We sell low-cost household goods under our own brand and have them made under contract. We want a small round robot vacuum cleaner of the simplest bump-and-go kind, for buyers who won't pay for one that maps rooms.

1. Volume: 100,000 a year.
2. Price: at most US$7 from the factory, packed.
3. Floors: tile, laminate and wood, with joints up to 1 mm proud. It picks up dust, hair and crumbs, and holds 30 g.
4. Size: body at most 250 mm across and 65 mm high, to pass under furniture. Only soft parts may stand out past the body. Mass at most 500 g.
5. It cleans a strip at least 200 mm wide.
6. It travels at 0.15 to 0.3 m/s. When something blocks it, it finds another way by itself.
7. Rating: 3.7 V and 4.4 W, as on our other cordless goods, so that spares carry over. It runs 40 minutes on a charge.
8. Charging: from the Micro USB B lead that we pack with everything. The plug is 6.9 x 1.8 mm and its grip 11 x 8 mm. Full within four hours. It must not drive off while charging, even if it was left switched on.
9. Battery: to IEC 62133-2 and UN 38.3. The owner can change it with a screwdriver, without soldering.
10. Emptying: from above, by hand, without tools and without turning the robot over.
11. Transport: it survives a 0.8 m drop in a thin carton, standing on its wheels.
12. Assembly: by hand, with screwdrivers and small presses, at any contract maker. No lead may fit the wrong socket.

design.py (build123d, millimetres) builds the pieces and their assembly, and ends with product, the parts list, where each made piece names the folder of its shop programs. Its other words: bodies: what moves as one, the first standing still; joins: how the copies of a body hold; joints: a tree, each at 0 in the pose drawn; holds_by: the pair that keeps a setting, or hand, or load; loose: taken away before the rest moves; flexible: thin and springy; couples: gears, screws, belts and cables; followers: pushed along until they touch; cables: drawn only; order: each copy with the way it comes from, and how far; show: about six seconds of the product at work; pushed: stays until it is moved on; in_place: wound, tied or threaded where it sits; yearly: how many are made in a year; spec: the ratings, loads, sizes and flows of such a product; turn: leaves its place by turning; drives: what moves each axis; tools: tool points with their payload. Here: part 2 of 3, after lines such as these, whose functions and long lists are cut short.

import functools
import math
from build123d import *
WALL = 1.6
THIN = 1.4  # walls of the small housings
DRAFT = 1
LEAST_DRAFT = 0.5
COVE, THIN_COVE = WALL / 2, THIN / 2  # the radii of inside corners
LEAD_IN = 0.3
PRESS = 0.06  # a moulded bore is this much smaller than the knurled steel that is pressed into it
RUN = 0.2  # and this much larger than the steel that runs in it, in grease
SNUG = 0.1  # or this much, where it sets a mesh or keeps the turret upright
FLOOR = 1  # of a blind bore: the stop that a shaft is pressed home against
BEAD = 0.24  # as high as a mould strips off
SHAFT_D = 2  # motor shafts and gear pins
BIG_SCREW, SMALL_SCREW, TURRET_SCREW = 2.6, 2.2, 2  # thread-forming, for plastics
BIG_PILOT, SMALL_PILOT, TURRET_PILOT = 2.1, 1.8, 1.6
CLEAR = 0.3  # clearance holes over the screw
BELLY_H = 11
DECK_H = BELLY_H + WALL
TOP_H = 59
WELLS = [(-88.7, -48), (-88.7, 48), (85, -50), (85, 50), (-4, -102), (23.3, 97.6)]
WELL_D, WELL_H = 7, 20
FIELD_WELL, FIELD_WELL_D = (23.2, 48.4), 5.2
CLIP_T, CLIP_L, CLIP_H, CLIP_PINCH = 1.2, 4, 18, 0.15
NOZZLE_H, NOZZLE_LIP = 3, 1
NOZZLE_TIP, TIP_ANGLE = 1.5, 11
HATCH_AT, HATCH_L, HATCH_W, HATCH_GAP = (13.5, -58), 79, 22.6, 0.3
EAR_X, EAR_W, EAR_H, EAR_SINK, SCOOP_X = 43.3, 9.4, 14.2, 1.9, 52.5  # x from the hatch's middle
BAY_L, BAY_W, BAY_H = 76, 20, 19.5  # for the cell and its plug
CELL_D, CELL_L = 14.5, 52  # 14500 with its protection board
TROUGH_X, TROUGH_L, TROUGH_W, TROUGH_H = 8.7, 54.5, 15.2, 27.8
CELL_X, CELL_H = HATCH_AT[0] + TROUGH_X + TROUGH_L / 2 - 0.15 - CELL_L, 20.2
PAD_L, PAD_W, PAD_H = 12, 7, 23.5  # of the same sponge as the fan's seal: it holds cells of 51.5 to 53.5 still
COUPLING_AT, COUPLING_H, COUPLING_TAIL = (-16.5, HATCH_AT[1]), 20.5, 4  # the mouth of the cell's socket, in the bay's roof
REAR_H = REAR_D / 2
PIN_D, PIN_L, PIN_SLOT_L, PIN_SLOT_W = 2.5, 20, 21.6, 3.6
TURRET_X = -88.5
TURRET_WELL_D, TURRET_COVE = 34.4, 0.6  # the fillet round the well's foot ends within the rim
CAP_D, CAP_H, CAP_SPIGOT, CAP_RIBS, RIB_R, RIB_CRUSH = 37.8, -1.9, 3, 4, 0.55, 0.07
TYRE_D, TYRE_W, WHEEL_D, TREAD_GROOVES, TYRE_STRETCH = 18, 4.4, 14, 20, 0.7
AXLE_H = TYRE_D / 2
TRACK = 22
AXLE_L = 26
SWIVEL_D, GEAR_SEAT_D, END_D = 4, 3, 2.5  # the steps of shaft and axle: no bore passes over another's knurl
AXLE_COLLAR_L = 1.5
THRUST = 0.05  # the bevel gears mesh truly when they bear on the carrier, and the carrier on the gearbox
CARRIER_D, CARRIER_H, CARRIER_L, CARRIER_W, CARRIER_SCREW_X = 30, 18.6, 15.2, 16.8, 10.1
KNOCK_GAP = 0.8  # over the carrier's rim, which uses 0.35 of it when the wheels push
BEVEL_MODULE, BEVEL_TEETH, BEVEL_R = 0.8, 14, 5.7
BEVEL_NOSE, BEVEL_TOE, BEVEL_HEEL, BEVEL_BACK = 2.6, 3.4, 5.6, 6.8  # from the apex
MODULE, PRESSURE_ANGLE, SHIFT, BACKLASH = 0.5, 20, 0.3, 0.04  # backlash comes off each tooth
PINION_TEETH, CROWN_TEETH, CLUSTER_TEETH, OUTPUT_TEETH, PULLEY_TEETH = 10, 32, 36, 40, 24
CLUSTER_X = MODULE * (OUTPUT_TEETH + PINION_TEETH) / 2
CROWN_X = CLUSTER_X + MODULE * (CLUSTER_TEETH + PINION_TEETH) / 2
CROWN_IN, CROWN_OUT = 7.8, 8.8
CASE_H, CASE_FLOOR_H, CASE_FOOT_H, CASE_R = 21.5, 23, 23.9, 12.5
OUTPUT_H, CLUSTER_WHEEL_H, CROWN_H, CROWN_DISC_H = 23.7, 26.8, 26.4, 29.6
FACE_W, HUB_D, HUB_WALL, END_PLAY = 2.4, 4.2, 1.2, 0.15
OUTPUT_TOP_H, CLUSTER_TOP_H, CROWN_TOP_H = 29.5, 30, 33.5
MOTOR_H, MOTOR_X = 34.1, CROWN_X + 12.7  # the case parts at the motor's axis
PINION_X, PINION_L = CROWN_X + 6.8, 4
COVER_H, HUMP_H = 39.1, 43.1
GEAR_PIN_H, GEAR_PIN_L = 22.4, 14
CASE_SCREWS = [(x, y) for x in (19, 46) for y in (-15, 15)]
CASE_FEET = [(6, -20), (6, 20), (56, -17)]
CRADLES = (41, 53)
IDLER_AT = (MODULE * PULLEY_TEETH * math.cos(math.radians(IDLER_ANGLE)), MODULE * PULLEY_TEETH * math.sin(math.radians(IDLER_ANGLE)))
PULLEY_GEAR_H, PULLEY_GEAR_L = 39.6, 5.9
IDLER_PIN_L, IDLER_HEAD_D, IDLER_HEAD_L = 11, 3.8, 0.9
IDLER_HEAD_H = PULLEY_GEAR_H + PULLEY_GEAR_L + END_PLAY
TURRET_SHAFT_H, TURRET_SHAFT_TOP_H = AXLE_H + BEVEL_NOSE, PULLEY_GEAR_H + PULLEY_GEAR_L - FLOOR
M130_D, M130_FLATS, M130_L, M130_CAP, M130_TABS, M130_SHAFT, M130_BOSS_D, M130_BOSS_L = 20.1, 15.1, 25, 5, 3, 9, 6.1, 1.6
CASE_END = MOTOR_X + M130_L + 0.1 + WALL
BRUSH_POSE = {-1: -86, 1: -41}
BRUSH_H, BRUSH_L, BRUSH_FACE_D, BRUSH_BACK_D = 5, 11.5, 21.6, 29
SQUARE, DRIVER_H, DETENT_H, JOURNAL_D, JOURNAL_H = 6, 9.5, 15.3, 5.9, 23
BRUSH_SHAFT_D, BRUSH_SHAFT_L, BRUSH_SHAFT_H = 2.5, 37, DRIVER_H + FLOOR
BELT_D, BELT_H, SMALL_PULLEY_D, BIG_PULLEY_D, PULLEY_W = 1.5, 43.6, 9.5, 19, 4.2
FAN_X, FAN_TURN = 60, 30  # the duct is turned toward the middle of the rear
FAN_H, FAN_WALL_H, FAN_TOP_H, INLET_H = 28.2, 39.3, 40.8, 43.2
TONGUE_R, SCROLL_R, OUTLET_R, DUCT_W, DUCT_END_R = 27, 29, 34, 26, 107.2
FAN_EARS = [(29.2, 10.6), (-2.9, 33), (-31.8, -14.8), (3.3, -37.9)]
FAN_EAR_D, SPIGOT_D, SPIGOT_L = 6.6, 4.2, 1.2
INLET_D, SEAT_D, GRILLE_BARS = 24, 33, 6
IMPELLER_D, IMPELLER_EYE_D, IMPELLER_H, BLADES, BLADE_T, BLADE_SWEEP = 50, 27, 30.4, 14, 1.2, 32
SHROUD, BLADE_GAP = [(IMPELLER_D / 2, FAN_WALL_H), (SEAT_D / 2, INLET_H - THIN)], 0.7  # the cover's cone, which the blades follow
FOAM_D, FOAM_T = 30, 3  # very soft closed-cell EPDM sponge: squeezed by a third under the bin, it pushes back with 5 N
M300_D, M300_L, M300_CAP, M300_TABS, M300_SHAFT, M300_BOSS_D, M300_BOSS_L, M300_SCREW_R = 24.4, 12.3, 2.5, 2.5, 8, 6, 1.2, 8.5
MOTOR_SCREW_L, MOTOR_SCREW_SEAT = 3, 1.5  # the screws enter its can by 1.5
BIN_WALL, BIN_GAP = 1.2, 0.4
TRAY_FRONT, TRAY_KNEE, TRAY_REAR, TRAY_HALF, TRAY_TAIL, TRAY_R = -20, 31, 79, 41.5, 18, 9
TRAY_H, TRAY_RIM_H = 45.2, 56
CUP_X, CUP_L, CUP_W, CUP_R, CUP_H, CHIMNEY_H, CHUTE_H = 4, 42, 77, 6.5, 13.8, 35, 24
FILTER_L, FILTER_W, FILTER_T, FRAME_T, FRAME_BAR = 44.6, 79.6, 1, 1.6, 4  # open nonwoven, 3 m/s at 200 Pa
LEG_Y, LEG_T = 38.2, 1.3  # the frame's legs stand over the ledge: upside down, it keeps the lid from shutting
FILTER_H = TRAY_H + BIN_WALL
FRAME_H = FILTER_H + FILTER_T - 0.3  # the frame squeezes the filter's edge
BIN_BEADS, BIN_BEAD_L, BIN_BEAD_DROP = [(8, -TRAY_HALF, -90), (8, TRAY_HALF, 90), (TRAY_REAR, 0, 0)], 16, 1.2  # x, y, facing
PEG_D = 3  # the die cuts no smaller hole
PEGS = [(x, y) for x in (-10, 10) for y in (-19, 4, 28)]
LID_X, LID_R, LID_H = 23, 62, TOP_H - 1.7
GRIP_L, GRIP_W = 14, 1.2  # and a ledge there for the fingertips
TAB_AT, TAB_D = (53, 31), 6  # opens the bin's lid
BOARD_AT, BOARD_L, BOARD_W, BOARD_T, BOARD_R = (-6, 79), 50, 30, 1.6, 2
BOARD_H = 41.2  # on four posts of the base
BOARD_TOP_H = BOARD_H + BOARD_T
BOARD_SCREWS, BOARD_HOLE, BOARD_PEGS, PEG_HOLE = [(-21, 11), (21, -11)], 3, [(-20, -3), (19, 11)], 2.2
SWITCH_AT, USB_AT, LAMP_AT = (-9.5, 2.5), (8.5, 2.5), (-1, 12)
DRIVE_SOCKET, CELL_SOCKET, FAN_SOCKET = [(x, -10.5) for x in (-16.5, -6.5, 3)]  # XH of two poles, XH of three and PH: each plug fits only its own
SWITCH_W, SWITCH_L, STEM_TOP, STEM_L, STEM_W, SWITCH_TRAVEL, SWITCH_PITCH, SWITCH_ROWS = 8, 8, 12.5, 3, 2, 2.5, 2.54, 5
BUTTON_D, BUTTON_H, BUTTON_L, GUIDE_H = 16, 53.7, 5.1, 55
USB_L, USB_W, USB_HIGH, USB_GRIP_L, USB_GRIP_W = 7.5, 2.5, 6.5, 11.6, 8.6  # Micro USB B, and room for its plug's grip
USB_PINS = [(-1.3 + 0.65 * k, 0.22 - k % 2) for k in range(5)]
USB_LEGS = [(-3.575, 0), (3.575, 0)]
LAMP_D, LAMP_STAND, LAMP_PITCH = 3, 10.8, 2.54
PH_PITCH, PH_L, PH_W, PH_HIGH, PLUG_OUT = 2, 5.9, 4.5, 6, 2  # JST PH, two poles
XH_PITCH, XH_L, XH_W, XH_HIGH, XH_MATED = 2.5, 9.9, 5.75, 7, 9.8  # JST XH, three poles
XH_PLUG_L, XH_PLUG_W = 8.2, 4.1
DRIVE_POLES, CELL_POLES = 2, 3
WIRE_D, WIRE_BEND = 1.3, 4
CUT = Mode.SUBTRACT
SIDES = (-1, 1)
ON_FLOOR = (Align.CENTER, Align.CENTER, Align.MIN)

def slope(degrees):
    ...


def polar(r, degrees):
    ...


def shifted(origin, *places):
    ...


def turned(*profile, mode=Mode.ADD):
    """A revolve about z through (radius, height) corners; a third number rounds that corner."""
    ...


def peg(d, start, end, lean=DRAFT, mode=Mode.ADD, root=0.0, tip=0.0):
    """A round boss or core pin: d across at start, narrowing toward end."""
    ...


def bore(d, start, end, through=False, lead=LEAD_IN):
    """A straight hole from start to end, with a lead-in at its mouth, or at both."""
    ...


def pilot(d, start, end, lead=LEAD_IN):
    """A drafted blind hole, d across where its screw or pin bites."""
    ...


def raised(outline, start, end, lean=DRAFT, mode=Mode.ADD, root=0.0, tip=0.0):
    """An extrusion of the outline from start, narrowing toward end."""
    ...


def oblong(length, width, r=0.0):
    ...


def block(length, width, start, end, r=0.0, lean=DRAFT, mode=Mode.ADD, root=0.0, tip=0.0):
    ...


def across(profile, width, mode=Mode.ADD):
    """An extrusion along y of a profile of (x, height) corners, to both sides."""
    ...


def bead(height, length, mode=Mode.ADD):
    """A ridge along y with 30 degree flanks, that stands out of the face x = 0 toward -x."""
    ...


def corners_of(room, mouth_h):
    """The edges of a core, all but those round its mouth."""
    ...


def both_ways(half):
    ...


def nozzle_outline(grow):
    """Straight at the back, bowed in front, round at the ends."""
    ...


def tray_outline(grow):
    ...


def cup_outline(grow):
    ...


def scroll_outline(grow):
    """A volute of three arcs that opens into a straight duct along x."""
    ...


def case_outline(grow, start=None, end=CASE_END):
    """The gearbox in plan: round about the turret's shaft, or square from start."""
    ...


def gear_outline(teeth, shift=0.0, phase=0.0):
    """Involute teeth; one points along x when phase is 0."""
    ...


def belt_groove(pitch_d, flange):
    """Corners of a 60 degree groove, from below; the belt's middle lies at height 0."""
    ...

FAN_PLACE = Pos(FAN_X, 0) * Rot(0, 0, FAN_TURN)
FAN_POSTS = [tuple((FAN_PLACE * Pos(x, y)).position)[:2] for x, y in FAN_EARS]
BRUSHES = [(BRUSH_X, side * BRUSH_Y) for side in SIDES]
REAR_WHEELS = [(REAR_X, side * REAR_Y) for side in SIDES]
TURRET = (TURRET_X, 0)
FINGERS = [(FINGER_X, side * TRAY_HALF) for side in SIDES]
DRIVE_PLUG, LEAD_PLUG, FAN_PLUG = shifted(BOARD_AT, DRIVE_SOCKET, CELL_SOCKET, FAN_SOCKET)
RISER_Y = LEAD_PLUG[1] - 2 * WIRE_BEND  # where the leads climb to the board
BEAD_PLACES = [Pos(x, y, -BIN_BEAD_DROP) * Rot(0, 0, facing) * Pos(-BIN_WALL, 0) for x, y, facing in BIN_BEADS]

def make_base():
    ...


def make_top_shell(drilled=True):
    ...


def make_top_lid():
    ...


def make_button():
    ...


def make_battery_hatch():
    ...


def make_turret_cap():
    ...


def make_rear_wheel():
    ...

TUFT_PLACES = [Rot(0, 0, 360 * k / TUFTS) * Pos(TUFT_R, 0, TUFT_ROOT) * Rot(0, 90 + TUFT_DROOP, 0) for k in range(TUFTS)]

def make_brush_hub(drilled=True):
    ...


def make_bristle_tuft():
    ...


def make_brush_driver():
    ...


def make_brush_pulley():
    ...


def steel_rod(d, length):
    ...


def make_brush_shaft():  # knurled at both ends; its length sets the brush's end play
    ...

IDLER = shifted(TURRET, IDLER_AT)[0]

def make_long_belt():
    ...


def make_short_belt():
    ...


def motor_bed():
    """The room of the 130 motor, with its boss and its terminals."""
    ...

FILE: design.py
def make_gearbox_case():
    with BuildPart(mode=Mode.PRIVATE) as room:
        raised(case_outline(0.15 - WALL), MOTOR_H, CASE_FLOOR_H, LEAST_DRAFT)
        with Locations((MOTOR_X - 0.8, 0), *[(x, 0) for x in CRADLES]):
            block(THIN, 2 * CASE_R, CASE_FLOOR_H, MOTOR_H, lean=LEAST_DRAFT, mode=CUT)
        fillet(corners_of(room, MOTOR_H), THIN_COVE)
    with BuildPart() as case:
        raised(case_outline(0.1), CASE_H, MOTOR_H, LEAST_DRAFT)
        peg(TURRET_WELL_D + 2 * THIN, CASE_H, CASE_FLOOR_H)  # closes the turret's well
        ring = TURRET_WELL_D / 2 - 0.2
        turned((ring - 1.3, CASE_H), (ring, CASE_H), (ring - LEAD_IN, CASE_H - 1), (ring - 1.2, CASE_H - 1))  # and centres the case in it
        with Locations(*[(x, y - math.copysign(3.5, y)) for x, y in CASE_FEET]):
            block(7, 14, CASE_H, CASE_FOOT_H, r=3.4)
        with Locations(*[(x, y - math.copysign(0.8, y)) for x, y in CASE_SCREWS]):
            block(4.8, 6.4, CASE_H, MOTOR_H, r=2.3, lean=LEAST_DRAFT)
        add(room.part, mode=CUT)
        add(motor_bed(), mode=CUT)
        with Locations(*CASE_SCREWS):
            peg(3.4, MOTOR_H, MOTOR_H + 0.6, 10)  # pilots for the cover
            pilot(SMALL_PILOT, MOTOR_H + 0.6, CASE_FLOOR_H, lead=0.2)
        with Locations(*CASE_FEET):
            peg(BIG_SCREW + CLEAR, CASE_H, CASE_FOOT_H, 0, CUT)
        with Locations((CROWN_X, 0)):
            peg(HUB_D + 0.4, CASE_FLOOR_H, CROWN_H, root=THIN_COVE)  # the crown gear meshes to full depth as it bears on this
            bore(SHAFT_D + 0.02, CROWN_H, GEAR_PIN_H)
        with Locations((CLUSTER_X, 0)):
            peg(HUB_D + 0.4, CASE_FLOOR_H, OUTPUT_H - END_PLAY)
            bore(SHAFT_D + 0.02, OUTPUT_H - END_PLAY, GEAR_PIN_H, lead=0.2)
        peg(SWIVEL_D + 2 * THIN, CASE_FLOOR_H, OUTPUT_H - END_PLAY)
        bore(SWIVEL_D + SNUG, CASE_H, OUTPUT_H - END_PLAY)
    return case.part


def make_gearbox_cover():
    ceiling_h, hump_start = COVER_H - THIN, MOTOR_X - 0.15 - THIN
    with BuildPart(mode=Mode.PRIVATE) as room:
        raised(case_outline(-THIN, end=MOTOR_X - 0.15), MOTOR_H, ceiling_h)
        raised(case_outline(-THIN, hump_start, CASE_END - 0.1), MOTOR_H, MOTOR_H + M130_FLATS / 2 + 0.2)
        with Locations(*[(x, 0) for x in CRADLES]):
            block(THIN, 2 * CASE_R, HUMP_H, MOTOR_H, lean=LEAST_DRAFT, mode=CUT)
        fillet(corners_of(room, MOTOR_H), THIN_COVE)
    with BuildPart() as cover:
        raised(case_outline(0), MOTOR_H, COVER_H, tip=THIN_COVE + THIN)
        raised(case_outline(0, hump_start), MOTOR_H, HUMP_H, tip=THIN_COVE + THIN)
        with Locations(*[(x, y - math.copysign(0.8, y)) for x, y in CASE_SCREWS]):
            block(5.4, 7, MOTOR_H, MOTOR_H + 2, r=2.6)
        add(room.part, mode=CUT)
        add(motor_bed(), mode=CUT)
        with Locations(*CASE_SCREWS):
            peg(3.6, MOTOR_H, MOTOR_H + 0.7, 10, CUT)
            peg(SMALL_SCREW + CLEAR, MOTOR_H, MOTOR_H + 2, 0, CUT)
        peg(END_D + 2 * THIN + 0.2, ceiling_h, OUTPUT_TOP_H + 2 * END_PLAY, root=THIN_COVE)
        peg(END_D + 2 * THIN, COVER_H, PULLEY_GEAR_H - 2 * END_PLAY)
        pilot(END_D + RUN + 0.1, OUTPUT_TOP_H + 2 * END_PLAY, PULLEY_GEAR_H)
        for x, top in ((CLUSTER_X, CLUSTER_TOP_H), (CROWN_X, CROWN_TOP_H)):
            with Locations((x, 0)):
                peg(HUB_D + 0.2, ceiling_h, top + END_PLAY, root=THIN_COVE)
                pilot(SHAFT_D + 0.08, top + END_PLAY, GEAR_PIN_H + GEAR_PIN_L + END_PLAY)
        with Locations(IDLER_AT):
            peg(HUB_D + 0.4, COVER_H, PULLEY_GEAR_H - END_PLAY)
            peg(HUB_D + 0.6, ceiling_h, IDLER_HEAD_H - IDLER_PIN_L - 1, root=THIN_COVE)
            bore(SHAFT_D - 0.02, PULLEY_GEAR_H - END_PLAY, IDLER_HEAD_H - IDLER_PIN_L)  # its floor sets the idler's end play
    return cover.part


HALF_PITCH = 180 / PINION_TEETH


def make_motor_pinion():
    shaft_end = MOTOR_X - M130_SHAFT - PINION_X
    with BuildPart() as pinion:
        extrude(gear_outline(PINION_TEETH, SHIFT, HALF_PITCH), PINION_L)
        peg(SHAFT_D + 1.9, 0, shaft_end - FLOOR, LEAST_DRAFT)
        bore(SHAFT_D - 0.04, PINION_L, shaft_end)
    return pinion.part


def crown_tooth(r, axis):
    """The section of a crown tooth at radius r: the rack that rolls there on the motor's pinion."""
    involute = lambda a: math.tan(a) - a
    angle, pitch, rolling = math.radians(PRESSURE_ANGLE), MODULE * PINION_TEETH / 2, r * PINION_TEETH / CROWN_TEETH
    flank = math.acos(pitch * math.cos(angle) / rolling)
    gap = 2 * rolling * (MODULE * (math.pi / 2 + 2 * SHIFT * math.tan(angle)) / 2 / pitch + involute(angle) - involute(flank))
    half = lambda depth: (2 * math.pi * r / CROWN_TEETH - gap) / 2 - BACKLASH + (depth - rolling) * math.tan(flank)
    tip, root = pitch + MODULE * (SHIFT - 0.95), pitch + MODULE * (SHIFT + 1.25)
    with BuildSketch(Plane.YZ.offset(r)) as section:
        Polygon(*both_ways([(half(root), axis - root), (half(tip), axis - tip)]), align=None)
    return section.sketch


def make_crown_gear():
    axis, disc = MOTOR_H - CROWN_H, CROWN_DISC_H - CROWN_H
    with BuildPart(mode=Mode.PRIVATE) as tooth:
        loft([crown_tooth(CROWN_IN, axis), crown_tooth(CROWN_OUT, axis)], ruled=True)
    with BuildPart() as gear:
        extrude(gear_outline(PINION_TEETH, SHIFT, HALF_PITCH), disc)
        peg(2 * CROWN_OUT + 0.3, disc, axis - MODULE * (PINION_TEETH / 2 + SHIFT + 1.25), 0)
        with PolarLocations(0, CROWN_TEETH):
            add(tooth.part)
        peg(HUB_D, disc, CROWN_TOP_H - CROWN_H)
        bore(SHAFT_D + SNUG, 0, CROWN_TOP_H - CROWN_H)
    return gear.part


def make_cluster_gear():
    wheel, top = CLUSTER_WHEEL_H - OUTPUT_H, CLUSTER_TOP_H - OUTPUT_H
    with BuildPart() as gear:
        extrude(gear_outline(PINION_TEETH, SHIFT, HALF_PITCH), wheel)
        raised(gear_outline(CLUSTER_TEETH, -SHIFT), wheel, wheel + FACE_W, 0)
        peg(MODULE * CLUSTER_TEETH - 4.2, wheel + FACE_W, wheel + 1.3, 10, CUT)
        peg(HUB_D, wheel, top)
        bore(SHAFT_D + SNUG, 0, top)
    return gear.part


def make_output_gear():
    top = OUTPUT_TOP_H - OUTPUT_H
    with BuildPart() as gear:
        extrude(gear_outline(OUTPUT_TEETH, -SHIFT), FACE_W + 0.2)
        peg(MODULE * OUTPUT_TEETH - 4.2, FACE_W + 0.2, 1.4, 10, CUT)
        peg(GEAR_SEAT_D + 2 * HUB_WALL, 0, top)
        bore(GEAR_SEAT_D - PRESS, 0, top, lead=0.2)
    return gear.part


def pulley_gear(hole, depth):
    belt, flange, hub = BELT_H - PULLEY_GEAR_H, SMALL_PULLEY_D / 2 + 0.55, hole / 2 + HUB_WALL
    with BuildPart() as gear:
        extrude(gear_outline(PULLEY_TEETH), FACE_W)
        turned((0, FACE_W), (flange, FACE_W), *[(r, belt + z) for r, z in belt_groove(SMALL_PULLEY_D, flange)], (flange, PULLEY_GEAR_L), (0, PULLEY_GEAR_L))
        turned((hub, 0), (flange - 1.1, 0), (flange - 1.3, 1.6), (hub + 0.2, 1.6), mode=CUT)
        bore(hole, 0, depth)
    return gear.part


def make_drive_pulley_gear():
    return pulley_gear(END_D - PRESS, PULLEY_GEAR_L - FLOOR)


def make_idler_pulley_gear():
    return pulley_gear(SHAFT_D + SNUG, PULLEY_GEAR_L)


IDLER_PIN_PROFILE = [(0, -IDLER_PIN_L), (SHAFT_D / 2 - 0.2, -IDLER_PIN_L), (SHAFT_D / 2, 0.2 - IDLER_PIN_L), (SHAFT_D / 2, 0), (IDLER_HEAD_D / 2, 0),
                     (IDLER_HEAD_D / 2, IDLER_HEAD_L - 0.3), (IDLER_HEAD_D / 2 - 0.3, IDLER_HEAD_L), (0, IDLER_HEAD_L)]


def make_idler_pin():  # knurled at its tip
    with BuildPart() as pin:
        turned(*IDLER_PIN_PROFILE)
    return pin.part


def make_gear_pin():
    return steel_rod(SHAFT_D, GEAR_PIN_L)


def make_rear_pin():
    return steel_rod(PIN_D, PIN_L)


# ---- Turret
def stepped(*corners):
    """The profile of a shaft through (diameter, height) corners, with a chamfer at each end."""
    (first_d, start), *middle, (last_d, end) = corners
    return [(0, start), (first_d / 2 - LEAD_IN, start), (first_d / 2, start + LEAD_IN), *[(d / 2, z) for d, z in middle],
            (last_d / 2, end - LEAD_IN), (last_d / 2 - LEAD_IN, end), (0, end)]


def shoulder(below, above, height, cone=0.0):
    return [(below, height), (above, height + cone)]


# The bevel and the output gear stop on the two shoulders of the journal, which so sets the end play of shaft and carrier
TURRET_SHAFT_STEPS = [(GEAR_SEAT_D, TURRET_SHAFT_H), *shoulder(GEAR_SEAT_D, SWIVEL_D, AXLE_H + BEVEL_BACK), *shoulder(SWIVEL_D, GEAR_SEAT_D, OUTPUT_H),
                      *shoulder(GEAR_SEAT_D, END_D, OUTPUT_TOP_H - 0.5, 0.5), (END_D, TURRET_SHAFT_TOP_H)]
# The bevel gear stops on the collar, and the wheels on the axle's ends
AXLE_STEP = CARRIER_W / 2
AXLE_STEPS = [(END_D, -AXLE_L / 2), *shoulder(END_D, GEAR_SEAT_D, -AXLE_STEP - 0.45, 0.45), *shoulder(GEAR_SEAT_D, SWIVEL_D, BEVEL_NOSE - AXLE_COLLAR_L),
              *shoulder(SWIVEL_D, GEAR_SEAT_D, BEVEL_NOSE), *shoulder(GEAR_SEAT_D, END_D, AXLE_STEP, 0.45), (END_D, AXLE_L / 2)]


def make_turret_shaft():  # knurled under its three gears
    with BuildPart() as shaft:
        turned(*stepped(*TURRET_SHAFT_STEPS))
    return shaft.part


def make_drive_axle():  # knurled under the wheels and the gear
    with BuildPart() as axle:
        turned(*stepped(*AXLE_STEPS))
    return axle.part


def bevel_section(height):
    """Spherical involute teeth of a mitre gear, cut square to its axis at that height from the apex."""
    cone = math.radians(45)
    reach = BEVEL_MODULE * BEVEL_TEETH / 2 / math.sin(cone)
    base = math.asin(math.sin(cone) * math.cos(math.radians(PRESSURE_ANGLE)))
    tip, root = cone + math.atan(BEVEL_MODULE / reach), cone - math.atan(1.25 * BEVEL_MODULE / reach)
    involute = lambda a: math.acos(min(math.cos(a) / math.cos(base), 1)) / math.sin(base) - math.acos(min(math.tan(base) / math.tan(a), 1))
    half = lambda a: math.degrees((math.pi / 2 - 2 * BACKLASH / BEVEL_MODULE) / BEVEL_TEETH + involute(cone) - involute(a))
    flank = [(root, half(base) + 0.5), (base, half(base)), *[(a, half(a)) for a in (cone, (cone + tip) / 2, tip)]]
    tooth = [(a, -h) for a, h in flank] + flank[::-1]
    with BuildSketch(Plane.XY.offset(height)) as section:
        Polygon(*[polar(height * math.tan(a), 360 * k / BEVEL_TEETH + h) for k in range(BEVEL_TEETH) for a, h in tooth], align=None)
    return section.sketch


def make_bevel_gear():
    with BuildPart() as gear:
        loft([bevel_section(BEVEL_TOE), bevel_section(BEVEL_HEEL)], ruled=True)
        Cylinder(BEVEL_R, 2 * BEVEL_BACK, rotation=(0, 0, 180 / BEVEL_TEETH), mode=Mode.INTERSECT)
        peg(GEAR_SEAT_D + 2 * THIN, BEVEL_HEEL, BEVEL_BACK)
        peg(GEAR_SEAT_D + 1.8, BEVEL_TOE, BEVEL_NOSE)
        bore(GEAR_SEAT_D - PRESS, BEVEL_NOSE, BEVEL_BACK, through=True, lead=0.2)
    return gear.part


CARRIER_ROOM = (CARRIER_L - 2 * THIN, 2 * (BEVEL_BACK + 2 * THRUST))


def make_wheel_carrier():
    """Its origin lies where the axle crosses the swivel's axis."""
    disc, top, neck = CARRIER_H - AXLE_H, CASE_H - AXLE_H, BEVEL_BACK + THRUST
    flare = 2 * disc * slope(LEAST_DRAFT)
    with BuildPart() as carrier:
        peg(CARRIER_D, disc, disc + THIN)
        peg(SWIVEL_D + 2 * THIN, disc + THIN, top - THRUST, root=THIN_COVE)  # the thrust collar
        rim = CARRIER_D / 2 - 0.5
        turned((rim - 1.3, disc + THIN), (rim, disc + THIN), (rim - 0.05, top - KNOCK_GAP), (rim - 1.25, top - KNOCK_GAP))  # touches only in a fall
        block(CARRIER_L + flare, CARRIER_W + flare, disc, 0, r=1.5, lean=LEAST_DRAFT, root=THIN_COVE)
        with Locations(*[(side * (CARRIER_SCREW_X - 2), 0) for side in SIDES]):
            block(2, 1.4, disc, 0, lean=LEAST_DRAFT)
        with Locations(*[(side * CARRIER_SCREW_X, 0) for side in SIDES]):
            peg(4.4, disc, -0.6, LEAST_DRAFT, root=THIN_COVE)
            pilot(TURRET_PILOT, -0.6, disc)
        block(*CARRIER_ROOM, 0, disc, r=0.9, lean=LEAST_DRAFT, mode=CUT, tip=THIN_COVE)
        peg(SWIVEL_D + 2 * THIN, disc, neck, root=THIN_COVE)
        bore(SWIVEL_D + SNUG, neck, top, lead=0.2)
        Cylinder((GEAR_SEAT_D + SNUG) / 2, CARRIER_W + 2, rotation=(90, 0, 0), mode=CUT)
    return carrier.part


def make_carrier_cover():
    plate, deep = 2, BEVEL_R + 0.35
    with BuildPart() as cover:
        with BuildSketch(mode=Mode.PRIVATE) as plan:
            Polygon(*both_ways([(CARRIER_L / 2, -CARRIER_W / 2), (CARRIER_SCREW_X + 3.4, -2.6), (CARRIER_SCREW_X + 3.4, 2.6), (CARRIER_L / 2, CARRIER_W / 2)]), align=None)
            fillet(plan.vertices(), 1.5)
        raised(plan.sketch, 0, -plate)
        block(CARRIER_L - 0.2, CARRIER_W - 0.2, -plate, -deep - FLOOR, r=1.5)
        chamfer(cover.faces().sort_by(Axis.Z)[0].edges(), 0.7)
        block(*CARRIER_ROOM, 0, -deep, r=0.5, lean=LEAST_DRAFT, mode=CUT)
        with Locations(*[(side * CARRIER_SCREW_X, 0) for side in SIDES]):
            peg(4.6, 0, -0.6, 10, CUT)
            peg(TURRET_SCREW + CLEAR, 0, -plate, 0, CUT)
        Cylinder((GEAR_SEAT_D + SNUG) / 2, CARRIER_W + 2, rotation=(90, 0, 0), mode=CUT)
    return cover.part


def make_drive_wheel():
    """The flanged side faces the carrier."""
    r, half, axle_end = WHEEL_D / 2, TYRE_W / 2, (AXLE_L - TRACK) / 2
    with BuildPart() as wheel:
        turned((0, -half - 0.2), (2.5, -half - 0.2), (2.6, -half), (r + 0.8, -half), (r + 0.8, 0.7 - half), (r + 0.02, 0.7 - half), (r - 0.02, half - LEAD_IN), (r - LEAD_IN, half),
               (r - 1.2, half), (r - 1.3, 1.3 - half), (2.6, 1.3 - half), (2.5, axle_end + FLOOR), (0, axle_end + FLOOR))
        bore(END_D - PRESS, -half - 0.2, axle_end)
    return wheel.part


def make_tyre():
    r, half, inner = TYRE_D / 2, TYRE_W / 2, (WHEEL_D - TYRE_STRETCH) / 2  # stretched on
    with BuildPart() as tyre:
        turned((inner, 0.7 - half), (r, 0.7 - half), (r, half - 0.6), (r - 0.6, half), (inner, half))
        with PolarLocations(r, TREAD_GROOVES, start_angle=180 / TREAD_GROOVES):
            Cylinder(0.4, TYRE_W + 1, mode=CUT)
    return tyre.part


# ---- Fan; origin on the motor's axis, duct along x
def duct_end(start, end):
    """Trims the duct to the inside of the shell."""
    with Locations(polar(FAN_X, 180 - FAN_TURN)):
        peg(2 * DUCT_END_R, start, end, LEAST_DRAFT, Mode.INTERSECT)


def make_fan_housing():
    with BuildPart() as housing:
        raised(scroll_outline(WALL + 0.1), FAN_H, FAN_WALL_H)
        with Locations(*FAN_EARS):
            peg(FAN_EAR_D, FAN_H, FAN_WALL_H, LEAST_DRAFT)
        raised(scroll_outline(0.1), FAN_WALL_H, FAN_H + THIN, mode=CUT, tip=COVE)
        duct_end(FAN_H, FAN_WALL_H)
        with Locations(*FAN_EARS):
            peg(SPIGOT_D + 0.3, FAN_H, FAN_H + THIN, 5, CUT)
            peg(BIG_SCREW + CLEAR + 0.2, FAN_WALL_H, FAN_H + THIN, LEAST_DRAFT, CUT)
        bore(M300_BOSS_D + 0.1, FAN_H, FAN_H + THIN)
        with Locations(*[(side * M300_SCREW_R, 0) for side in SIDES]):
            peg(4.6, FAN_H + THIN, FAN_H + MOTOR_SCREW_SEAT, 45)
            peg(2.3, FAN_H, FAN_H + MOTOR_SCREW_SEAT, 0, CUT)
    return housing.part


def curved_vane(inner, outer, sweep_angle, thick):
    """A strip bent to an arc, from radius inner on x back to radius outer."""
    with BuildSketch() as vane:
        with BuildLine(mode=Mode.PRIVATE) as middle:
            ThreePointArc(polar(inner, 0), polar((inner + outer) / 2, -0.42 * sweep_angle), polar(outer, -sweep_angle))
        arc = middle.edges()[0]
        side = lambda t, way: arc @ t + (arc @ t - arc.arc_center).normalized() * way * thick / 2
        with BuildLine():
            for way in SIDES:
                ThreePointArc(side(0, way), side(0.5, way), side(1, way))
            for t in (0, 1):
                Line(side(t, -1), side(t, 1))
        make_face()
    return vane.sketch


def make_fan_cover():
    under, foot = INLET_H - THIN, IMPELLER_D / 2 + 0.5
    with BuildPart(mode=Mode.PRIVATE) as lip:
        raised(scroll_outline(-0.1), FAN_WALL_H, FAN_WALL_H - 0.8, 10)
        raised(scroll_outline(-1.1), FAN_WALL_H - 0.8, FAN_WALL_H, 0, CUT)
    with BuildPart() as cover:
        raised(scroll_outline(WALL), FAN_WALL_H, FAN_TOP_H)
        with Locations(*FAN_EARS):
            peg(FAN_EAR_D, FAN_WALL_H, FAN_TOP_H)
            peg(BIG_SCREW + CLEAR, FAN_WALL_H, FAN_TOP_H, 0, CUT)
        add(lip.part)
        duct_end(FAN_WALL_H - 1, FAN_TOP_H)
        turned((0, FAN_TOP_H), (foot, FAN_TOP_H), (SEAT_D / 2, INLET_H), (0, INLET_H))
        turned((0, FAN_WALL_H), *SHROUD, (INLET_D / 2, under), (INLET_D / 2, INLET_H), (0, INLET_H), mode=CUT)
        peg(6, under, INLET_H, 0)
        with PolarLocations(0, GRILLE_BARS):
            raised(curved_vane(2.4, INLET_D / 2 + 0.8, 50, 1.1), under, INLET_H, 0)
    return cover.part


def make_impeller():
    r, top = IMPELLER_D / 2, FAN_H + M300_SHAFT - IMPELLER_H
    tips = [(radius, height - BLADE_GAP - IMPELLER_H) for radius, height in SHROUD]
    with BuildPart() as impeller:
        turned((0, 0), (2.4, 0), (2.5, 1.4), (11.2, 1.4), (12.8, 0), (r, 0), (r, 1), (13.2, 1), (11.6, 2.4), (2.5, 2.4), (2.3, top + FLOOR), (0, top + FLOOR))
        with PolarLocations(0, BLADES):
            raised(curved_vane(IMPELLER_EYE_D / 2 + 0.4, r - 0.5, BLADE_SWEEP, BLADE_T), 1, tips[1][1])
        turned(*tips, (r, tips[1][1]), mode=CUT)
        bore(SHAFT_D - PRESS, 0, top)
    return impeller.part


def make_foam_ring():
    with BuildPart() as ring:
        with BuildSketch():
            Circle(FOAM_D / 2)
            Circle(INLET_D / 2, mode=CUT)
        extrude(amount=FOAM_T)
    return ring.part


def make_dust_bin():
    tip_h = NOZZLE_H + NOZZLE_TIP
    spread = (CUP_H - tip_h) * slope(LEAST_DRAFT)
    with BuildPart() as dust_bin:
        raised(tray_outline(0), TRAY_RIM_H, TRAY_H, tip=THIN_COVE)
        raised(cup_outline(0), TRAY_H, CUP_H)
        with Locations(*FINGERS):
            block(GRIP_L, 2 * GRIP_W, TRAY_RIM_H, TRAY_RIM_H - BIN_WALL, r=1)
        raised(tray_outline(-BIN_WALL), TRAY_RIM_H, FILTER_H, mode=CUT)
        raised(cup_outline(-BIN_WALL), FILTER_H, CUP_H + BIN_WALL, mode=CUT)
        raised(nozzle_outline(spread), CUP_H, tip_h, LEAST_DRAFT)
        raised(nozzle_outline(0), tip_h, NOZZLE_H, TIP_ANGLE)
        raised(nozzle_outline(spread), CUP_H, CHIMNEY_H, LEAST_DRAFT)  # keeps the dust from falling back
        raised(nozzle_outline(-NOZZLE_LIP), NOZZLE_H, CHIMNEY_H, LEAST_DRAFT, CUT)
        with Locations((FAN_X, 0)):
            peg(INLET_D, FILTER_H, TRAY_H, 0, CUT)
        with Locations(*[(CUP_X + FILTER_L / 2 + 0.9, side * 20) for side in SIDES]):
            block(BIN_WALL, 8, FILTER_H, FILTER_H + 2.8)  # stops for the filter frame
        with Locations(*[Pos(0, 0, TRAY_RIM_H) * place for place in BEAD_PLACES]):
            bead(BEAD, BIN_BEAD_L)
    return dust_bin.part

def make_bin_lid():
    with BuildPart() as lid:
        raised(tray_outline(-BIN_WALL + PRESS / 2), 0, -2.8)
        raised(tray_outline(-2 * BIN_WALL), -2.8, 0, mode=CUT)
        raised(tray_outline(0), 0, BIN_WALL)
        with Locations(*BEAD_PLACES):
            bead(BEAD + 0.01, BIN_BEAD_L + 1, CUT)
        with Locations(TAB_AT):
            peg(TAB_D, 0, BIN_WALL)
    return lid.part


def make_filter():
    with BuildPart() as sheet:
        with BuildSketch():
            RectangleRounded(FILTER_L, FILTER_W, TRAY_R - BIN_WALL)
            with Locations(*PEGS):
                Circle(PEG_D / 2, mode=CUT)
        extrude(amount=FILTER_T)
    return sheet.part


def make_filter_frame():
    rows = sorted({x for x, y in PEGS})
    with BuildPart() as frame:
        block(FILTER_L, FILTER_W, 0, FRAME_T, TRAY_R - BIN_WALL)
        block(FILTER_L - 2 * FRAME_BAR, FILTER_W - 2 * FRAME_BAR, FRAME_T, 0, TRAY_R - BIN_WALL - FRAME_BAR, mode=CUT)
        with Locations(*[(x, 0) for x in rows]):
            block(FRAME_BAR, FILTER_W - FRAME_BAR, 0, FRAME_T)
        with Locations(*PEGS):
            turned((0, 0), (PEG_D / 2 + 0.04, 0), (PEG_D / 2 + 0.04, -FILTER_T - 0.2), (PEG_D / 2 - 0.5, -FILTER_T - 1), (0, -FILTER_T - 1))
            peg(1.2, FRAME_T, -0.6, 2, CUT)
        with Locations(*[(x, side * LEG_Y) for x in rows for side in SIDES]):
            block(FRAME_BAR + 2, LEG_T, FRAME_T, TRAY_RIM_H - FRAME_H)  # the bin's lid presses on these legs
    return frame.part


# ---- Electrics
SWITCH_PINS = [(k * SWITCH_PITCH, side * SWITCH_ROWS / 2) for side in SIDES for k in (-1, 0, 1)]
LAMP_PINS = [(side * LAMP_PITCH / 2, 0) for side in SIDES]
PH_PINS = [(side * PH_PITCH / 2, 0) for side in SIDES]


def xh_pins(poles):
    return [((k - (poles - 1) / 2) * XH_PITCH, 0) for k in range(poles)]


def make_board():
    with BuildPart() as board:
        with BuildSketch():
            RectangleRounded(BOARD_L, BOARD_W, BOARD_R)
            with Locations(*BOARD_SCREWS):
                Circle(BOARD_HOLE / 2, mode=CUT)
            with Locations(*BOARD_PEGS):
                Circle(PEG_HOLE / 2, mode=CUT)
            with Locations(*shifted(CELL_SOCKET, *xh_pins(CELL_POLES))):
                Circle(0.475, mode=CUT)
            with Locations(*shifted(DRIVE_SOCKET, *xh_pins(DRIVE_POLES))):
                Circle(0.5, mode=CUT)
            with Locations(*shifted(SWITCH_AT, *SWITCH_PINS), *shifted(LAMP_AT, *LAMP_PINS)):
                Circle(0.45, mode=CUT)
            with Locations(*shifted(FAN_SOCKET, *PH_PINS)):
                Circle(0.375, mode=CUT)
            with Locations(*shifted(USB_AT, *USB_PINS)):
                Circle(0.22, mode=CUT)
            with Locations(*shifted(USB_AT, *USB_LEGS)):
                Circle(0.675, mode=CUT)
        extrude(amount=BOARD_T)
    return board.part


def make_switch_body():
    with BuildPart() as body:
        block(SWITCH_W, SWITCH_W, 0, SWITCH_L, lean=0)
        chamfer(body.faces().sort_by(Axis.Z)[-1].edges(), 0.3)
        block(STEM_L + 0.2, STEM_W + 0.2, SWITCH_L, SWITCH_L - 1.5, lean=0, mode=CUT)
        block(STEM_L + 1.2, STEM_W + 1.2, SWITCH_L - 0.7, SWITCH_L - 1.8 - SWITCH_TRAVEL, lean=0, mode=CUT)
        with Locations(*SWITCH_PINS):
            block(0.6, 0.3, 0, -3.5, lean=0)
    return body.part


def make_switch_stem():
    with BuildPart() as stem:
        block(STEM_L + 1, STEM_W + 1, SWITCH_L - 1.75, SWITCH_L - 0.75, lean=0)
        block(STEM_L, STEM_W, SWITCH_L - 0.75, STEM_TOP, lean=0)
        chamfer(stem.faces().sort_by(Axis.Z)[-1].edges(), 0.3)
    return stem.part


def make_usb_socket():  # Micro USB B, upright
    with BuildPart() as socket:
        with BuildSketch() as shell:
            Rectangle(USB_L, USB_W)
            chamfer(shell.vertices().group_by(Axis.Y)[0], 0.9)
        extrude(amount=USB_HIGH)
        with BuildSketch(Plane.XY.offset(USB_HIGH)) as mouth:
            Rectangle(6.9, 1.85)
            chamfer(mouth.vertices().group_by(Axis.Y)[0], 0.7)
            with Locations((0, 0.3)):
                Rectangle(5, 0.6, mode=CUT)
        extrude(amount=-3.5, mode=CUT)
        with Locations(*USB_PINS):
            peg(0.25, 0, -2.2, 0)
        with Locations(*USB_LEGS):
            block(0.3, 0.7, 0, -2.2, lean=0)
    return socket.part


def make_charge_lamp():
    with BuildPart() as lamp:
        peg(LAMP_D + 0.8, LAMP_STAND, LAMP_STAND + 1, 0)
        peg(LAMP_D, LAMP_STAND + 1, LAMP_STAND + 5.2, 0)
        fillet(lamp.edges().group_by(Axis.Z)[-1], 1.4)
        with Locations(*LAMP_PINS):
            block(0.5, 0.5, LAMP_STAND, -3, lean=0)
    return lamp.part


def make_socket():  # JST B2B-PH-K
    with BuildPart() as socket:
        block(PH_L, PH_W, 0, PH_HIGH, lean=0)
        block(PH_L - 1, PH_W - 1, PH_HIGH, 1.5, lean=0, mode=CUT)
        with Locations((0, PH_W / 2)):
            block(1.2, 1.2, PH_HIGH, 2, lean=0, mode=CUT)  # keyway
        with Locations(*PH_PINS):
            block(0.5, 0.5, 5, -3.4, lean=0)
    return socket.part


def make_plug():  # JST PHR-2
    with BuildPart() as plug:
        block(PH_L - 0.96, PH_W - 0.96, 1.5, PH_HIGH, lean=0)
        block(PH_L - 0.1, PH_W, PH_HIGH, PH_HIGH + PLUG_OUT, lean=0)
        with Locations((0, PH_W / 2 - 0.4)):
            block(1, 0.8, 2.4, PH_HIGH, lean=0)  # key
        with Locations(*PH_PINS):
            block(0.5, 0.5, 1.5, 5.2, lean=0, mode=CUT)
    return plug.part


def xh_socket(poles, tail=0):
    """JST XH; with a tail for crimps, the same mouth on a lead."""
    pins, less = xh_pins(poles), (CELL_POLES - poles) * XH_PITCH
    with BuildPart() as socket:
        block(XH_L - less, XH_W, -tail, XH_HIGH, lean=0)
        block(XH_PLUG_L - less - 0.04, XH_PLUG_W - 0.04, XH_HIGH, 2, lean=0, mode=CUT)
        with Locations(*[(x, XH_W / 2) for x, y in (pins[0], pins[-1])]):
            block(1.2, 2, XH_HIGH, 2.5, lean=0, mode=CUT)  # keyways
        with Locations(*pins):
            block(0.64, 0.64, 6, 0 if tail else -3.4, lean=0)
    return socket.part


def xh_plug(poles):
    pins, less = xh_pins(poles), (CELL_POLES - poles) * XH_PITCH
    with BuildPart() as plug:
        block(XH_PLUG_L - less, XH_PLUG_W, 2, XH_MATED, lean=0)
        block(XH_L - less - 0.1, XH_W - 0.05, XH_MATED - 0.8, XH_MATED, lean=0)
        with Locations(*[(x, XH_PLUG_W / 2) for x, y in (pins[0], pins[-1])]):
            block(1, 0.8, 3, XH_MATED, lean=0)  # keys
        with Locations(*pins):
            block(0.64, 0.64, 2, 6.2, lean=0, mode=CUT)
    return plug.part


def make_drive_socket():  # JST B2B-XH-A
    return xh_socket(DRIVE_POLES)


def make_drive_plug():  # JST XHP-2
    return xh_plug(DRIVE_POLES)


def make_cell_socket(tail=0):  # JST B3B-XH-A
    return xh_socket(CELL_POLES, tail)


def make_cell_plug():  # JST XHP-3
    return xh_plug(CELL_POLES)


def make_cell():
    with BuildPart() as cell:
        Cylinder(CELL_D / 2, CELL_L, align=ON_FLOOR)
        fillet(cell.edges().filter_by(GeomType.CIRCLE), 0.6)
    return cell.part


def make_cell_pad():
    with BuildPart() as pad:
        extrude(oblong(PAD_L, PAD_W, 1), FOAM_T)
    return pad.part


def make_drive_motor():
    with BuildPart() as motor:
        for less, start, length in ((0, 0, M130_L - M130_CAP), (1, M130_CAP - M130_L, M130_CAP)):
            with BuildSketch(Plane.XY.offset(start)):
                Circle((M130_D - less) / 2)
                Rectangle(M130_D + 1, M130_FLATS - less, mode=Mode.INTERSECT)
            extrude(amount=-length)
        fillet(motor.faces().sort_by(Axis.Z)[-1].edges(), 0.9)
        peg(M130_BOSS_D, -M130_L - M130_TABS / 2, M130_BOSS_L, 0)
        peg(SHAFT_D + 0.04, M130_BOSS_L, -2.6, 0, CUT)
        with Locations(*[(side * M130_D / 3, 0) for side in SIDES]):
            block(0.4, 2, -M130_L, -M130_L - M130_TABS, lean=0)
    return motor.part


def make_fan_motor():
    with BuildPart() as motor:
        peg(M300_D, 0, M300_CAP - M300_L, 0)
        fillet(motor.faces().sort_by(Axis.Z)[-1].edges(), 0.9)
        peg(M300_D - 1, M300_CAP - M300_L, -M300_L, 0)
        peg(M300_BOSS_D, -M300_L - M300_TABS / 2, M300_BOSS_L, 0)
        peg(SHAFT_D + 0.04, M300_BOSS_L, -2.6, 0, CUT)
        with Locations(*[(side * M300_D / 3, 0) for side in SIDES]):
            block(0.4, 2.4, -M300_L, -M300_L - M300_TABS, lean=0)
        with Locations(*[(side * M300_SCREW_R, 0) for side in SIDES]):
            peg(2, 0, -3.2, 0, CUT)
    return motor.part


def motor_shaft(length):
    with BuildPart() as shaft:
        peg(SHAFT_D, -2.5, length, 0)
        chamfer(shaft.edges().group_by(Axis.Z)[-1], 0.2)
    return shaft.part


def pan_screw(d, length, head_d, head_l, point=True):
    tip = [(0.1 * d, -length), (d / 2, 0.8 * d - length)] if point else [(0.38 * d, -length), (d / 2, 0.12 * d - length)]
    with BuildPart() as screw:
        turned((0, -length), *tip, (d / 2, 0), (head_d / 2, 0), (head_d / 2, head_l), (0, head_l))
        fillet(screw.edges().group_by(Axis.Z)[-1], 0.5 * head_l)
        with Locations(Rot(0, 0, 0), Rot(0, 0, 90)):
            across(both_ways([(0.1 * d, 0.3 * head_l), (0.55 * d, head_l)]), 0.22 * d, CUT)
    return screw.part


# ---- Places in the product
ON_BACK = Pos(0, 0, TOP_H) * Rot(180, 0, 0)
OVER = Rot(180, 0, 0)


def at(plan, height=0.0):
    return ON_BACK * Pos(plan[0], plan[1], height)


def spot(plan, height):
    return [round(v, 3) for v in at(plan, height).position]


def way(x, y, z):
    return [x, -y, -z]


def toward(start, end):
    return Rot(0, 0, math.degrees(math.atan2(end[1] - start[1], end[0] - start[0])))


UP, DOWN, AHEAD = way(0, 0, 1), way(0, 0, -1), way(-1, 0, 0)
MIDDLE, FAN = (0, 0), (FAN_X, 0)
CLUSTER, CROWN, MOTOR = shifted(TURRET, (CLUSTER_X, 0), (CROWN_X, 0), (MOTOR_X, 0))
SWITCH, USB, LAMP = shifted(BOARD_AT, SWITCH_AT, USB_AT, LAMP_AT)
HUB_PLACES = [at(brush, BRUSH_H) * Rot(0, 0, BRUSH_POSE[side]) for brush, side in zip(BRUSHES, SIDES)]
MOTOR_PLACE = at(MOTOR, MOTOR_H) * Rot(0, -90, 0) * Rot(0, 0, 90)
FAN_MOTOR_PLACE = ON_BACK * FAN_PLACE * Pos(0, 0, FAN_H)
COUPLING_PLACE = at(COUPLING_AT, COUPLING_H + XH_HIGH) * OVER * Rot(0, 0, 90)
PAD_PLACE = at((HATCH_AT[0] + TROUGH_X - TROUGH_L / 2 + (PAD_H - BAY_H) * slope(DRAFT), HATCH_AT[1]), PAD_H) * Rot(0, 90 + DRAFT, 0) * Rot(0, 0, 90)
WHEEL_PLACES = [at((TURRET_X, side * TRACK / 2), AXLE_H) * Rot(-90 * side, 0, 0) for side in SIDES]

if __name__ == "__main__":
    gearbox_screw, long_screw = [pan_screw(BIG_SCREW, length, 4.9, 2.16) for length in (10, 22)]
    small_screw, field_screw = [pan_screw(SMALL_SCREW, length, 4.2, 1.83) for length in (8, 20)]
    turret_screw = pan_screw(TURRET_SCREW, 8, 3.8, 1.66)
    motor_screw = pan_screw(2, MOTOR_SCREW_L, 4, 1.6, point=False)
    hub, tuft, driver, brush_shaft, pulley = make_brush_hub(), make_bristle_tuft(), make_brush_driver(), make_brush_shaft(), make_brush_pulley()
    rear_wheel, rear_pin, gear_pin, bevel = make_rear_wheel(), make_rear_pin(), make_gear_pin(), make_bevel_gear()
    drive_wheel, tyre, cell_plug = make_drive_wheel(), make_tyre(), make_cell_plug()
    assembly = Compound(children=[
        at(MIDDLE) * make_base(),  # Base-1
        at(MIDDLE) * make_top_shell(),  # Top shell-1
        at((LID_X, 0), LID_H) * make_top_lid(),  # Top lid-1
        at(HATCH_AT, BELLY_H) * make_battery_hatch(),  # Battery hatch-1
        at(TURRET, CAP_H) * make_turret_cap(),  # Turret cap-1
        *[at(wheel, REAR_H) * Rot(-90 * side, 0, 0) * rear_wheel for wheel, side in zip(REAR_WHEELS, SIDES)],  # Rear wheel
        *[at(wheel, REAR_H) * Rot(90, 0, 0) * Pos(0, 0, -PIN_L / 2) * rear_pin for wheel in REAR_WHEELS],  # Rear pin
        *[place * hub for place in HUB_PLACES],  # Brush hub
        *[place * seat * tuft for place in HUB_PLACES for seat in TUFT_PLACES],  # Bristle tuft
        *[place * Pos(0, 0, DRIVER_H - BRUSH_H) * driver for place in HUB_PLACES],  # Brush driver
        *[at(brush, BRUSH_SHAFT_H) * brush_shaft for brush in BRUSHES],  # Brush shaft
        *[at(brush, BELT_H) * pulley for brush in BRUSHES],  # Brush pulley
        at(TURRET, BELT_H) * toward(TURRET, BRUSHES[0]) * make_long_belt(),  # Long belt-1
        at(IDLER, BELT_H) * toward(IDLER, BRUSHES[1]) * make_short_belt(),  # Short belt-1
        at(TURRET) * make_gearbox_case(),  # Gearbox case-1
        at(TURRET) * make_gearbox_cover(),  # Gearbox cover-1
        MOTOR_PLACE * make_drive_motor(),  # Drive motor-1
        MOTOR_PLACE * motor_shaft(M130_SHAFT),  # Drive motor shaft-1
        at((TURRET_X + PINION_X, 0), MOTOR_H) * Rot(0, 90, 0) * make_motor_pinion(),  # Motor pinion-1
        *[at(axis, GEAR_PIN_H) * gear_pin for axis in (CLUSTER, CROWN)],  # Gear pin
        at(CROWN, CROWN_H) * make_crown_gear(),  # Crown gear-1
        at(CLUSTER, OUTPUT_H) * make_cluster_gear(),  # Cluster gear-1
        at(TURRET, OUTPUT_H) * make_output_gear(),  # Output gear-1
        at(TURRET, PULLEY_GEAR_H) * make_drive_pulley_gear(),  # Drive pulley gear-1
        at(IDLER, PULLEY_GEAR_H) * Rot(0, 0, 180 / PULLEY_TEETH) * make_idler_pulley_gear(),  # Idler pulley gear-1
        at(IDLER, IDLER_HEAD_H) * make_idler_pin(),  # Idler pin-1
        at(TURRET) * make_turret_shaft(),  # Turret shaft-1
        at(TURRET, AXLE_H) * Rot(0, 0, -90) * bevel,  # Bevel gear-1
        at(TURRET, AXLE_H) * Rot(90, 0, 0) * bevel,  # Bevel gear-2
        at(TURRET, AXLE_H) * make_wheel_carrier(),  # Wheel carrier-1
        at(TURRET, AXLE_H) * make_carrier_cover(),  # Carrier cover-1
        at(TURRET, AXLE_H) * Rot(90, 0, 0) * make_drive_axle(),  # Drive axle-1
        *[place * drive_wheel for place in WHEEL_PLACES],  # Drive wheel
        *[place * tyre for place in WHEEL_PLACES],  # Tyre
        ON_BACK * FAN_PLACE * make_fan_housing(),  # Fan housing-1
        ON_BACK * FAN_PLACE * make_fan_cover(),  # Fan cover-1
        FAN_MOTOR_PLACE * make_fan_motor(),  # Fan motor-1
        FAN_MOTOR_PLACE * motor_shaft(M300_SHAFT),  # Fan motor shaft-1
        at(FAN, IMPELLER_H) * make_impeller(),  # Impeller-1
        at(FAN, INLET_H) * make_foam_ring(),  # Foam ring-1
        at(MIDDLE) * make_dust_bin(),  # Dust bin-1
        at(MIDDLE, TRAY_RIM_H) * make_bin_lid(),  # Bin lid-1
        at((CUP_X, 0), FILTER_H) * make_filter(),  # Filter-1
        at((CUP_X, 0), FRAME_H) * make_filter_frame(),  # Filter frame-1
        at((CELL_X, HATCH_AT[1]), CELL_H) * Rot(0, 90, 0) * make_cell(),  # Cell-1
        PAD_PLACE * make_cell_pad(),  # Cell pad-1
        at(BOARD_AT, BOARD_H) * make_board(),  # Board-1
        at(SWITCH, BOARD_TOP_H) * make_switch_body(),  # Switch-1
        at(SWITCH, BOARD_TOP_H) * make_switch_stem(),  # Switch stem-1
        at(SWITCH, BUTTON_H) * make_button(),  # Button-1
        at(USB, BOARD_TOP_H) * make_usb_socket(),  # USB socket-1
        at(LAMP, BOARD_TOP_H) * make_charge_lamp(),  # Charge lamp-1
        at(FAN_PLUG, BOARD_TOP_H) * make_socket(),  # Socket-1
        at(FAN_PLUG, BOARD_TOP_H) * make_plug(),  # Plug-1
        at(DRIVE_PLUG, BOARD_TOP_H) * make_drive_socket(),  # Drive socket-1
        at(DRIVE_PLUG, BOARD_TOP_H) * make_drive_plug(),  # Drive plug-1
        at(LEAD_PLUG, BOARD_TOP_H) * make_cell_socket(),  # Cell socket-1
        at(LEAD_PLUG, BOARD_TOP_H) * cell_plug,  # Lead plug-1
        COUPLING_PLACE * make_cell_socket(COUPLING_TAIL),  # Lead socket-1
        COUPLING_PLACE * cell_plug,  # Cell plug-1
        *[at(well, WELL_H) * OVER * long_screw for well in WELLS],  # Shell screw
        *[at(foot, CASE_FOOT_H) * gearbox_screw for foot in shifted(TURRET, *CASE_FEET)],  # Gearbox screw
        *[at(post, FAN_TOP_H) * long_screw for post in FAN_POSTS],  # Fan screw
        at(FIELD_WELL, WELL_H) * OVER * field_screw,  # Field screw-1
        at((HATCH_AT[0] + EAR_X, HATCH_AT[1]), BELLY_H + EAR_SINK) * OVER * small_screw,  # Hatch screw-1
        *[at(ear, MOTOR_H + 2) * small_screw for ear in shifted(TURRET, *CASE_SCREWS)],  # Cover screw
        *[at(hole, BOARD_TOP_H) * long_screw for hole in shifted(BOARD_AT, *BOARD_SCREWS)],  # Board screw
        *[at((TURRET_X + side * CARRIER_SCREW_X, 0), AXLE_H - 2) * OVER * turret_screw for side in SIDES],  # Turret screw
        *[FAN_MOTOR_PLACE * Pos(side * M300_SCREW_R, 0, MOTOR_SCREW_SEAT) * motor_screw for side in SIDES],  # Motor screw
    ])


def copies(name, count, first=1):
    return [f"{name}-{k}" for k in range(first, first + count)]


def made(name, material, finish, **more):
    return {name: {"folder": name.lower().replace(" ", "_"), "material": material, "finish": finish, **more}}


def put(names, source=None, travel=20):
    return {"put": [names] if isinstance(names, str) else names, **({"from": source, "travel": travel} if source else {})}


def hinge(name, plan, height, axis, on="frame"):
    return {"name": name, "type": "hinge", "on": on, "moves": name, "at": spot(plan, height), "axis": axis}


def lead(colours, *stops):
    """Wires side by side through (x, y, height, heading, pitch) stops; the pitch is the step from one wire to the next."""
    return [{"d": WIRE_D, "finish": f"{colour} plastic",
             "through": [["frame", spot((x + n * dx, y + n * dy), h + n * dh), way(*heading)] for x, y, h, heading, (dx, dy, dh) in stops]}
            for k, colour in enumerate(colours) for n in [k - (len(colours) - 1) / 2]]


def through_clip(clip):
    x, y, heading, _ = clip
    way_on, pitch = (AFORE, ASIDE) if heading else (ACROSS, ABREAST)
    return [(x + side * way_on[0] * CLIP_L / 2, y + side * way_on[1] * CLIP_L / 2, LOW_H, way_on, pitch) for side in SIDES]


def riser(plug, high, pitch):
    """Stops that climb beside the board, and arch over into a plug from above."""
    (x, y), top, poles = plug, BOARD_TOP_H + high, (pitch, 0, 0)
    return [(x, RISER_Y, LOW_H + 2 * WIRE_BEND, RISING, ABREAST), (x, RISER_Y, top, RISING, ABREAST),
            (x, y - WIRE_BEND, top + WIRE_BEND, ACROSS, poles), (x, y, top, FALLING, poles)]


BLACK, GLOSS, WHITE = "#33383d plastic", "#24282c plastic", "#f0efe8 plastic"
STEEL = "cold-heading steel C10C"
DRIVE_MOTOR = "small brushed DC motor 130, 3.7 V, 13000 rpm, knurled shaft"
FAN_MOTOR = "small brushed DC motor 300, 3.7 V, 2.5 W, 11000 rpm, knurled shaft"
PUSH_SWITCH = "PCB latching push switch 8 x 8, self-locking"
RATIO = CROWN_TEETH * CLUSTER_TEETH * OUTPUT_TEETH / PINION_TEETH**3
GEARING = 0.7  # efficiency of the three stages
WHEEL_TORQUE, WHEEL_STALL, WHEEL_SPEED = 0.0007 * RATIO * GEARING, 0.0037 * RATIO * GEARING, 10500 * 6 / RATIO
LOW_H = DECK_H + 1.2
TAB_X, TAB_PITCH = MOTOR[0] + M130_L + M130_TABS, 2 * M130_D / 3
ACROSS, RISING, FALLING, AFORE = (0, 1, 0), (0, 0, 1), (0, 0, -1), (-1, 0, 0)
ABREAST, ASIDE, AT_POLES, ROUND_CELL = (WIRE_D, 0, 0), (0, WIRE_D, 0), (0, XH_PITCH, 0), (0, *polar(WIRE_D, 45))
BY_CELL = (HATCH_AT[1] + polar((CELL_D + WIRE_D) / 2, 45)[0], CELL_H - polar((CELL_D + WIRE_D) / 2, 45)[1])
SOCKET_TAIL_H = COUPLING_H + XH_HIGH + COUPLING_TAIL
MOTOR_WIRES, CELL_WIRES = ("red", "black"), ("red", "black", "white")

product = {
    "name": "Cyclone Smart Cleanie robot vacuum cleaner",
    "yearly": 100000,
    "pieces": {
        **made("Base", "ABS", BLACK), **made("Top shell", "ABS", GLOSS), **made("Top lid", "ABS", GLOSS),
        **made("Button", "ABS", BLACK), **made("Battery hatch", "ABS", BLACK), **made("Turret cap", "PP", BLACK),
        **made("Rear wheel", "PP", BLACK), **made("Brush hub", "PP", GLOSS), **made("Brush driver", "acetal (POM)", GLOSS),
        **made("Brush shaft", STEEL, "nickel"), **made("Brush pulley", "acetal (POM)", WHITE),
        **made("Gearbox case", "ABS", GLOSS), **made("Gearbox cover", "ABS", GLOSS),
        **made("Motor pinion", "acetal (POM)", WHITE), **made("Crown gear", "PA6", WHITE),
        **made("Cluster gear", "acetal (POM)", WHITE), **made("Output gear", "PA6", WHITE),
        **made("Drive pulley gear", "acetal (POM)", WHITE), **made("Idler pulley gear", "PA6", WHITE),
        **made("Idler pin", STEEL, "nickel"), **made("Turret shaft", STEEL, "nickel"), **made("Drive axle", STEEL, "nickel"),
        **made("Bevel gear", "acetal (POM)", WHITE), **made("Wheel carrier", "acetal (POM)", GLOSS), **made("Carrier cover", "acetal (POM)", GLOSS),
        **made("Drive wheel", "acetal (POM)", GLOSS), **made("Tyre", "TPE", "dark grey rubber"),
        **made("Fan housing", "ABS", GLOSS), **made("Fan cover", "ABS", GLOSS), **made("Impeller", "PP", "#dfe3e6 plastic"),
        **made("Foam ring", "foam", "dark grey foam"), **made("Cell pad", "foam", "dark grey foam"),
        **made("Dust bin", "PP", GLOSS), **made("Bin lid", "PP", GLOSS),
        **made("Filter", "felt", "white felt"), **made("Filter frame", "PP", GLOSS), **made("Board", "FR4", "green"),
        "Bristle tuft": {"bought": "nylon bristle tuft, 0.2 mm filament, 45 long", "material": "PA6", "finish": "#15181b plastic", "grams": 0.15, "flexible": True},
        "Long belt": {"bought": "round drive belt 1.5 mm, endless, 190 long", "material": "polyurethane", "finish": WHITE, "grams": 0.4, "flexible": True},
        "Short belt": {"bought": "round drive belt 1.5 mm, endless, 170 long", "material": "polyurethane", "finish": WHITE, "grams": 0.36, "flexible": True},
        "Rear pin": {"bought": "ISO2338 2.5x20"},
        "Gear pin": {"bought": "ISO2338 2x14"},
        "Drive motor": {"bought": DRIVE_MOTOR, "material": "steel", "finish": "zinc steel", "grams": 16.6},
        "Drive motor shaft": {"bought": DRIVE_MOTOR, "material": "steel", "finish": "steel", "grams": 0.27},
        "Fan motor": {"bought": FAN_MOTOR, "material": "steel", "finish": "zinc steel", "grams": 21.6,
                      "threads": [{"male": False, "d": 2, "pitch": 0.4, "from": [side * M300_SCREW_R, 0, 0], "to": [side * M300_SCREW_R, 0, -3]} for side in SIDES]},
        "Fan motor shaft": {"bought": FAN_MOTOR, "material": "steel", "finish": "steel", "grams": 0.24},
        "Cell": {"bought": "lithium-ion cell 14500, 3.7 V, 1000 mAh, at least 80% of it after 300 charges, with protection board, 10k thermistor and three-wire lead", "material": "steel", "finish": "blue plastic", "grams": 21},
        "Switch": {"bought": PUSH_SWITCH, "material": "pa66", "finish": "grey plastic", "grams": 0.84},
        "Switch stem": {"bought": PUSH_SWITCH, "material": "pom", "finish": "white plastic", "grams": 0.11},
        "USB socket": {"bought": "Micro USB B socket, upright, through-hole, 5 V 1.8 A", "material": "stainless steel", "finish": "nickel", "grams": 0.4},
        "Charge lamp": {"bought": "red LED 3 mm, 2 V 20 mA, long leads", "material": "epoxy", "finish": "red plastic", "grams": 0.15},
        "Socket": {"bought": "JST PH socket B2B-PH-K, 2 poles, 2 A", "material": "pa66", "finish": "white plastic", "grams": 0.15},
        "Plug": {"bought": "JST PH plug PHR-2, 2 poles, 2 A", "material": "pa66", "finish": "white plastic", "grams": 0.12},
        "Drive socket": {"bought": "JST XH socket B2B-XH-A, 2 poles, 3 A", "material": "pa66", "finish": "white plastic", "grams": 0.26},
        "Drive plug": {"bought": "JST XH plug XHP-2, 2 poles, 3 A", "material": "pa66", "finish": "white plastic", "grams": 0.21},
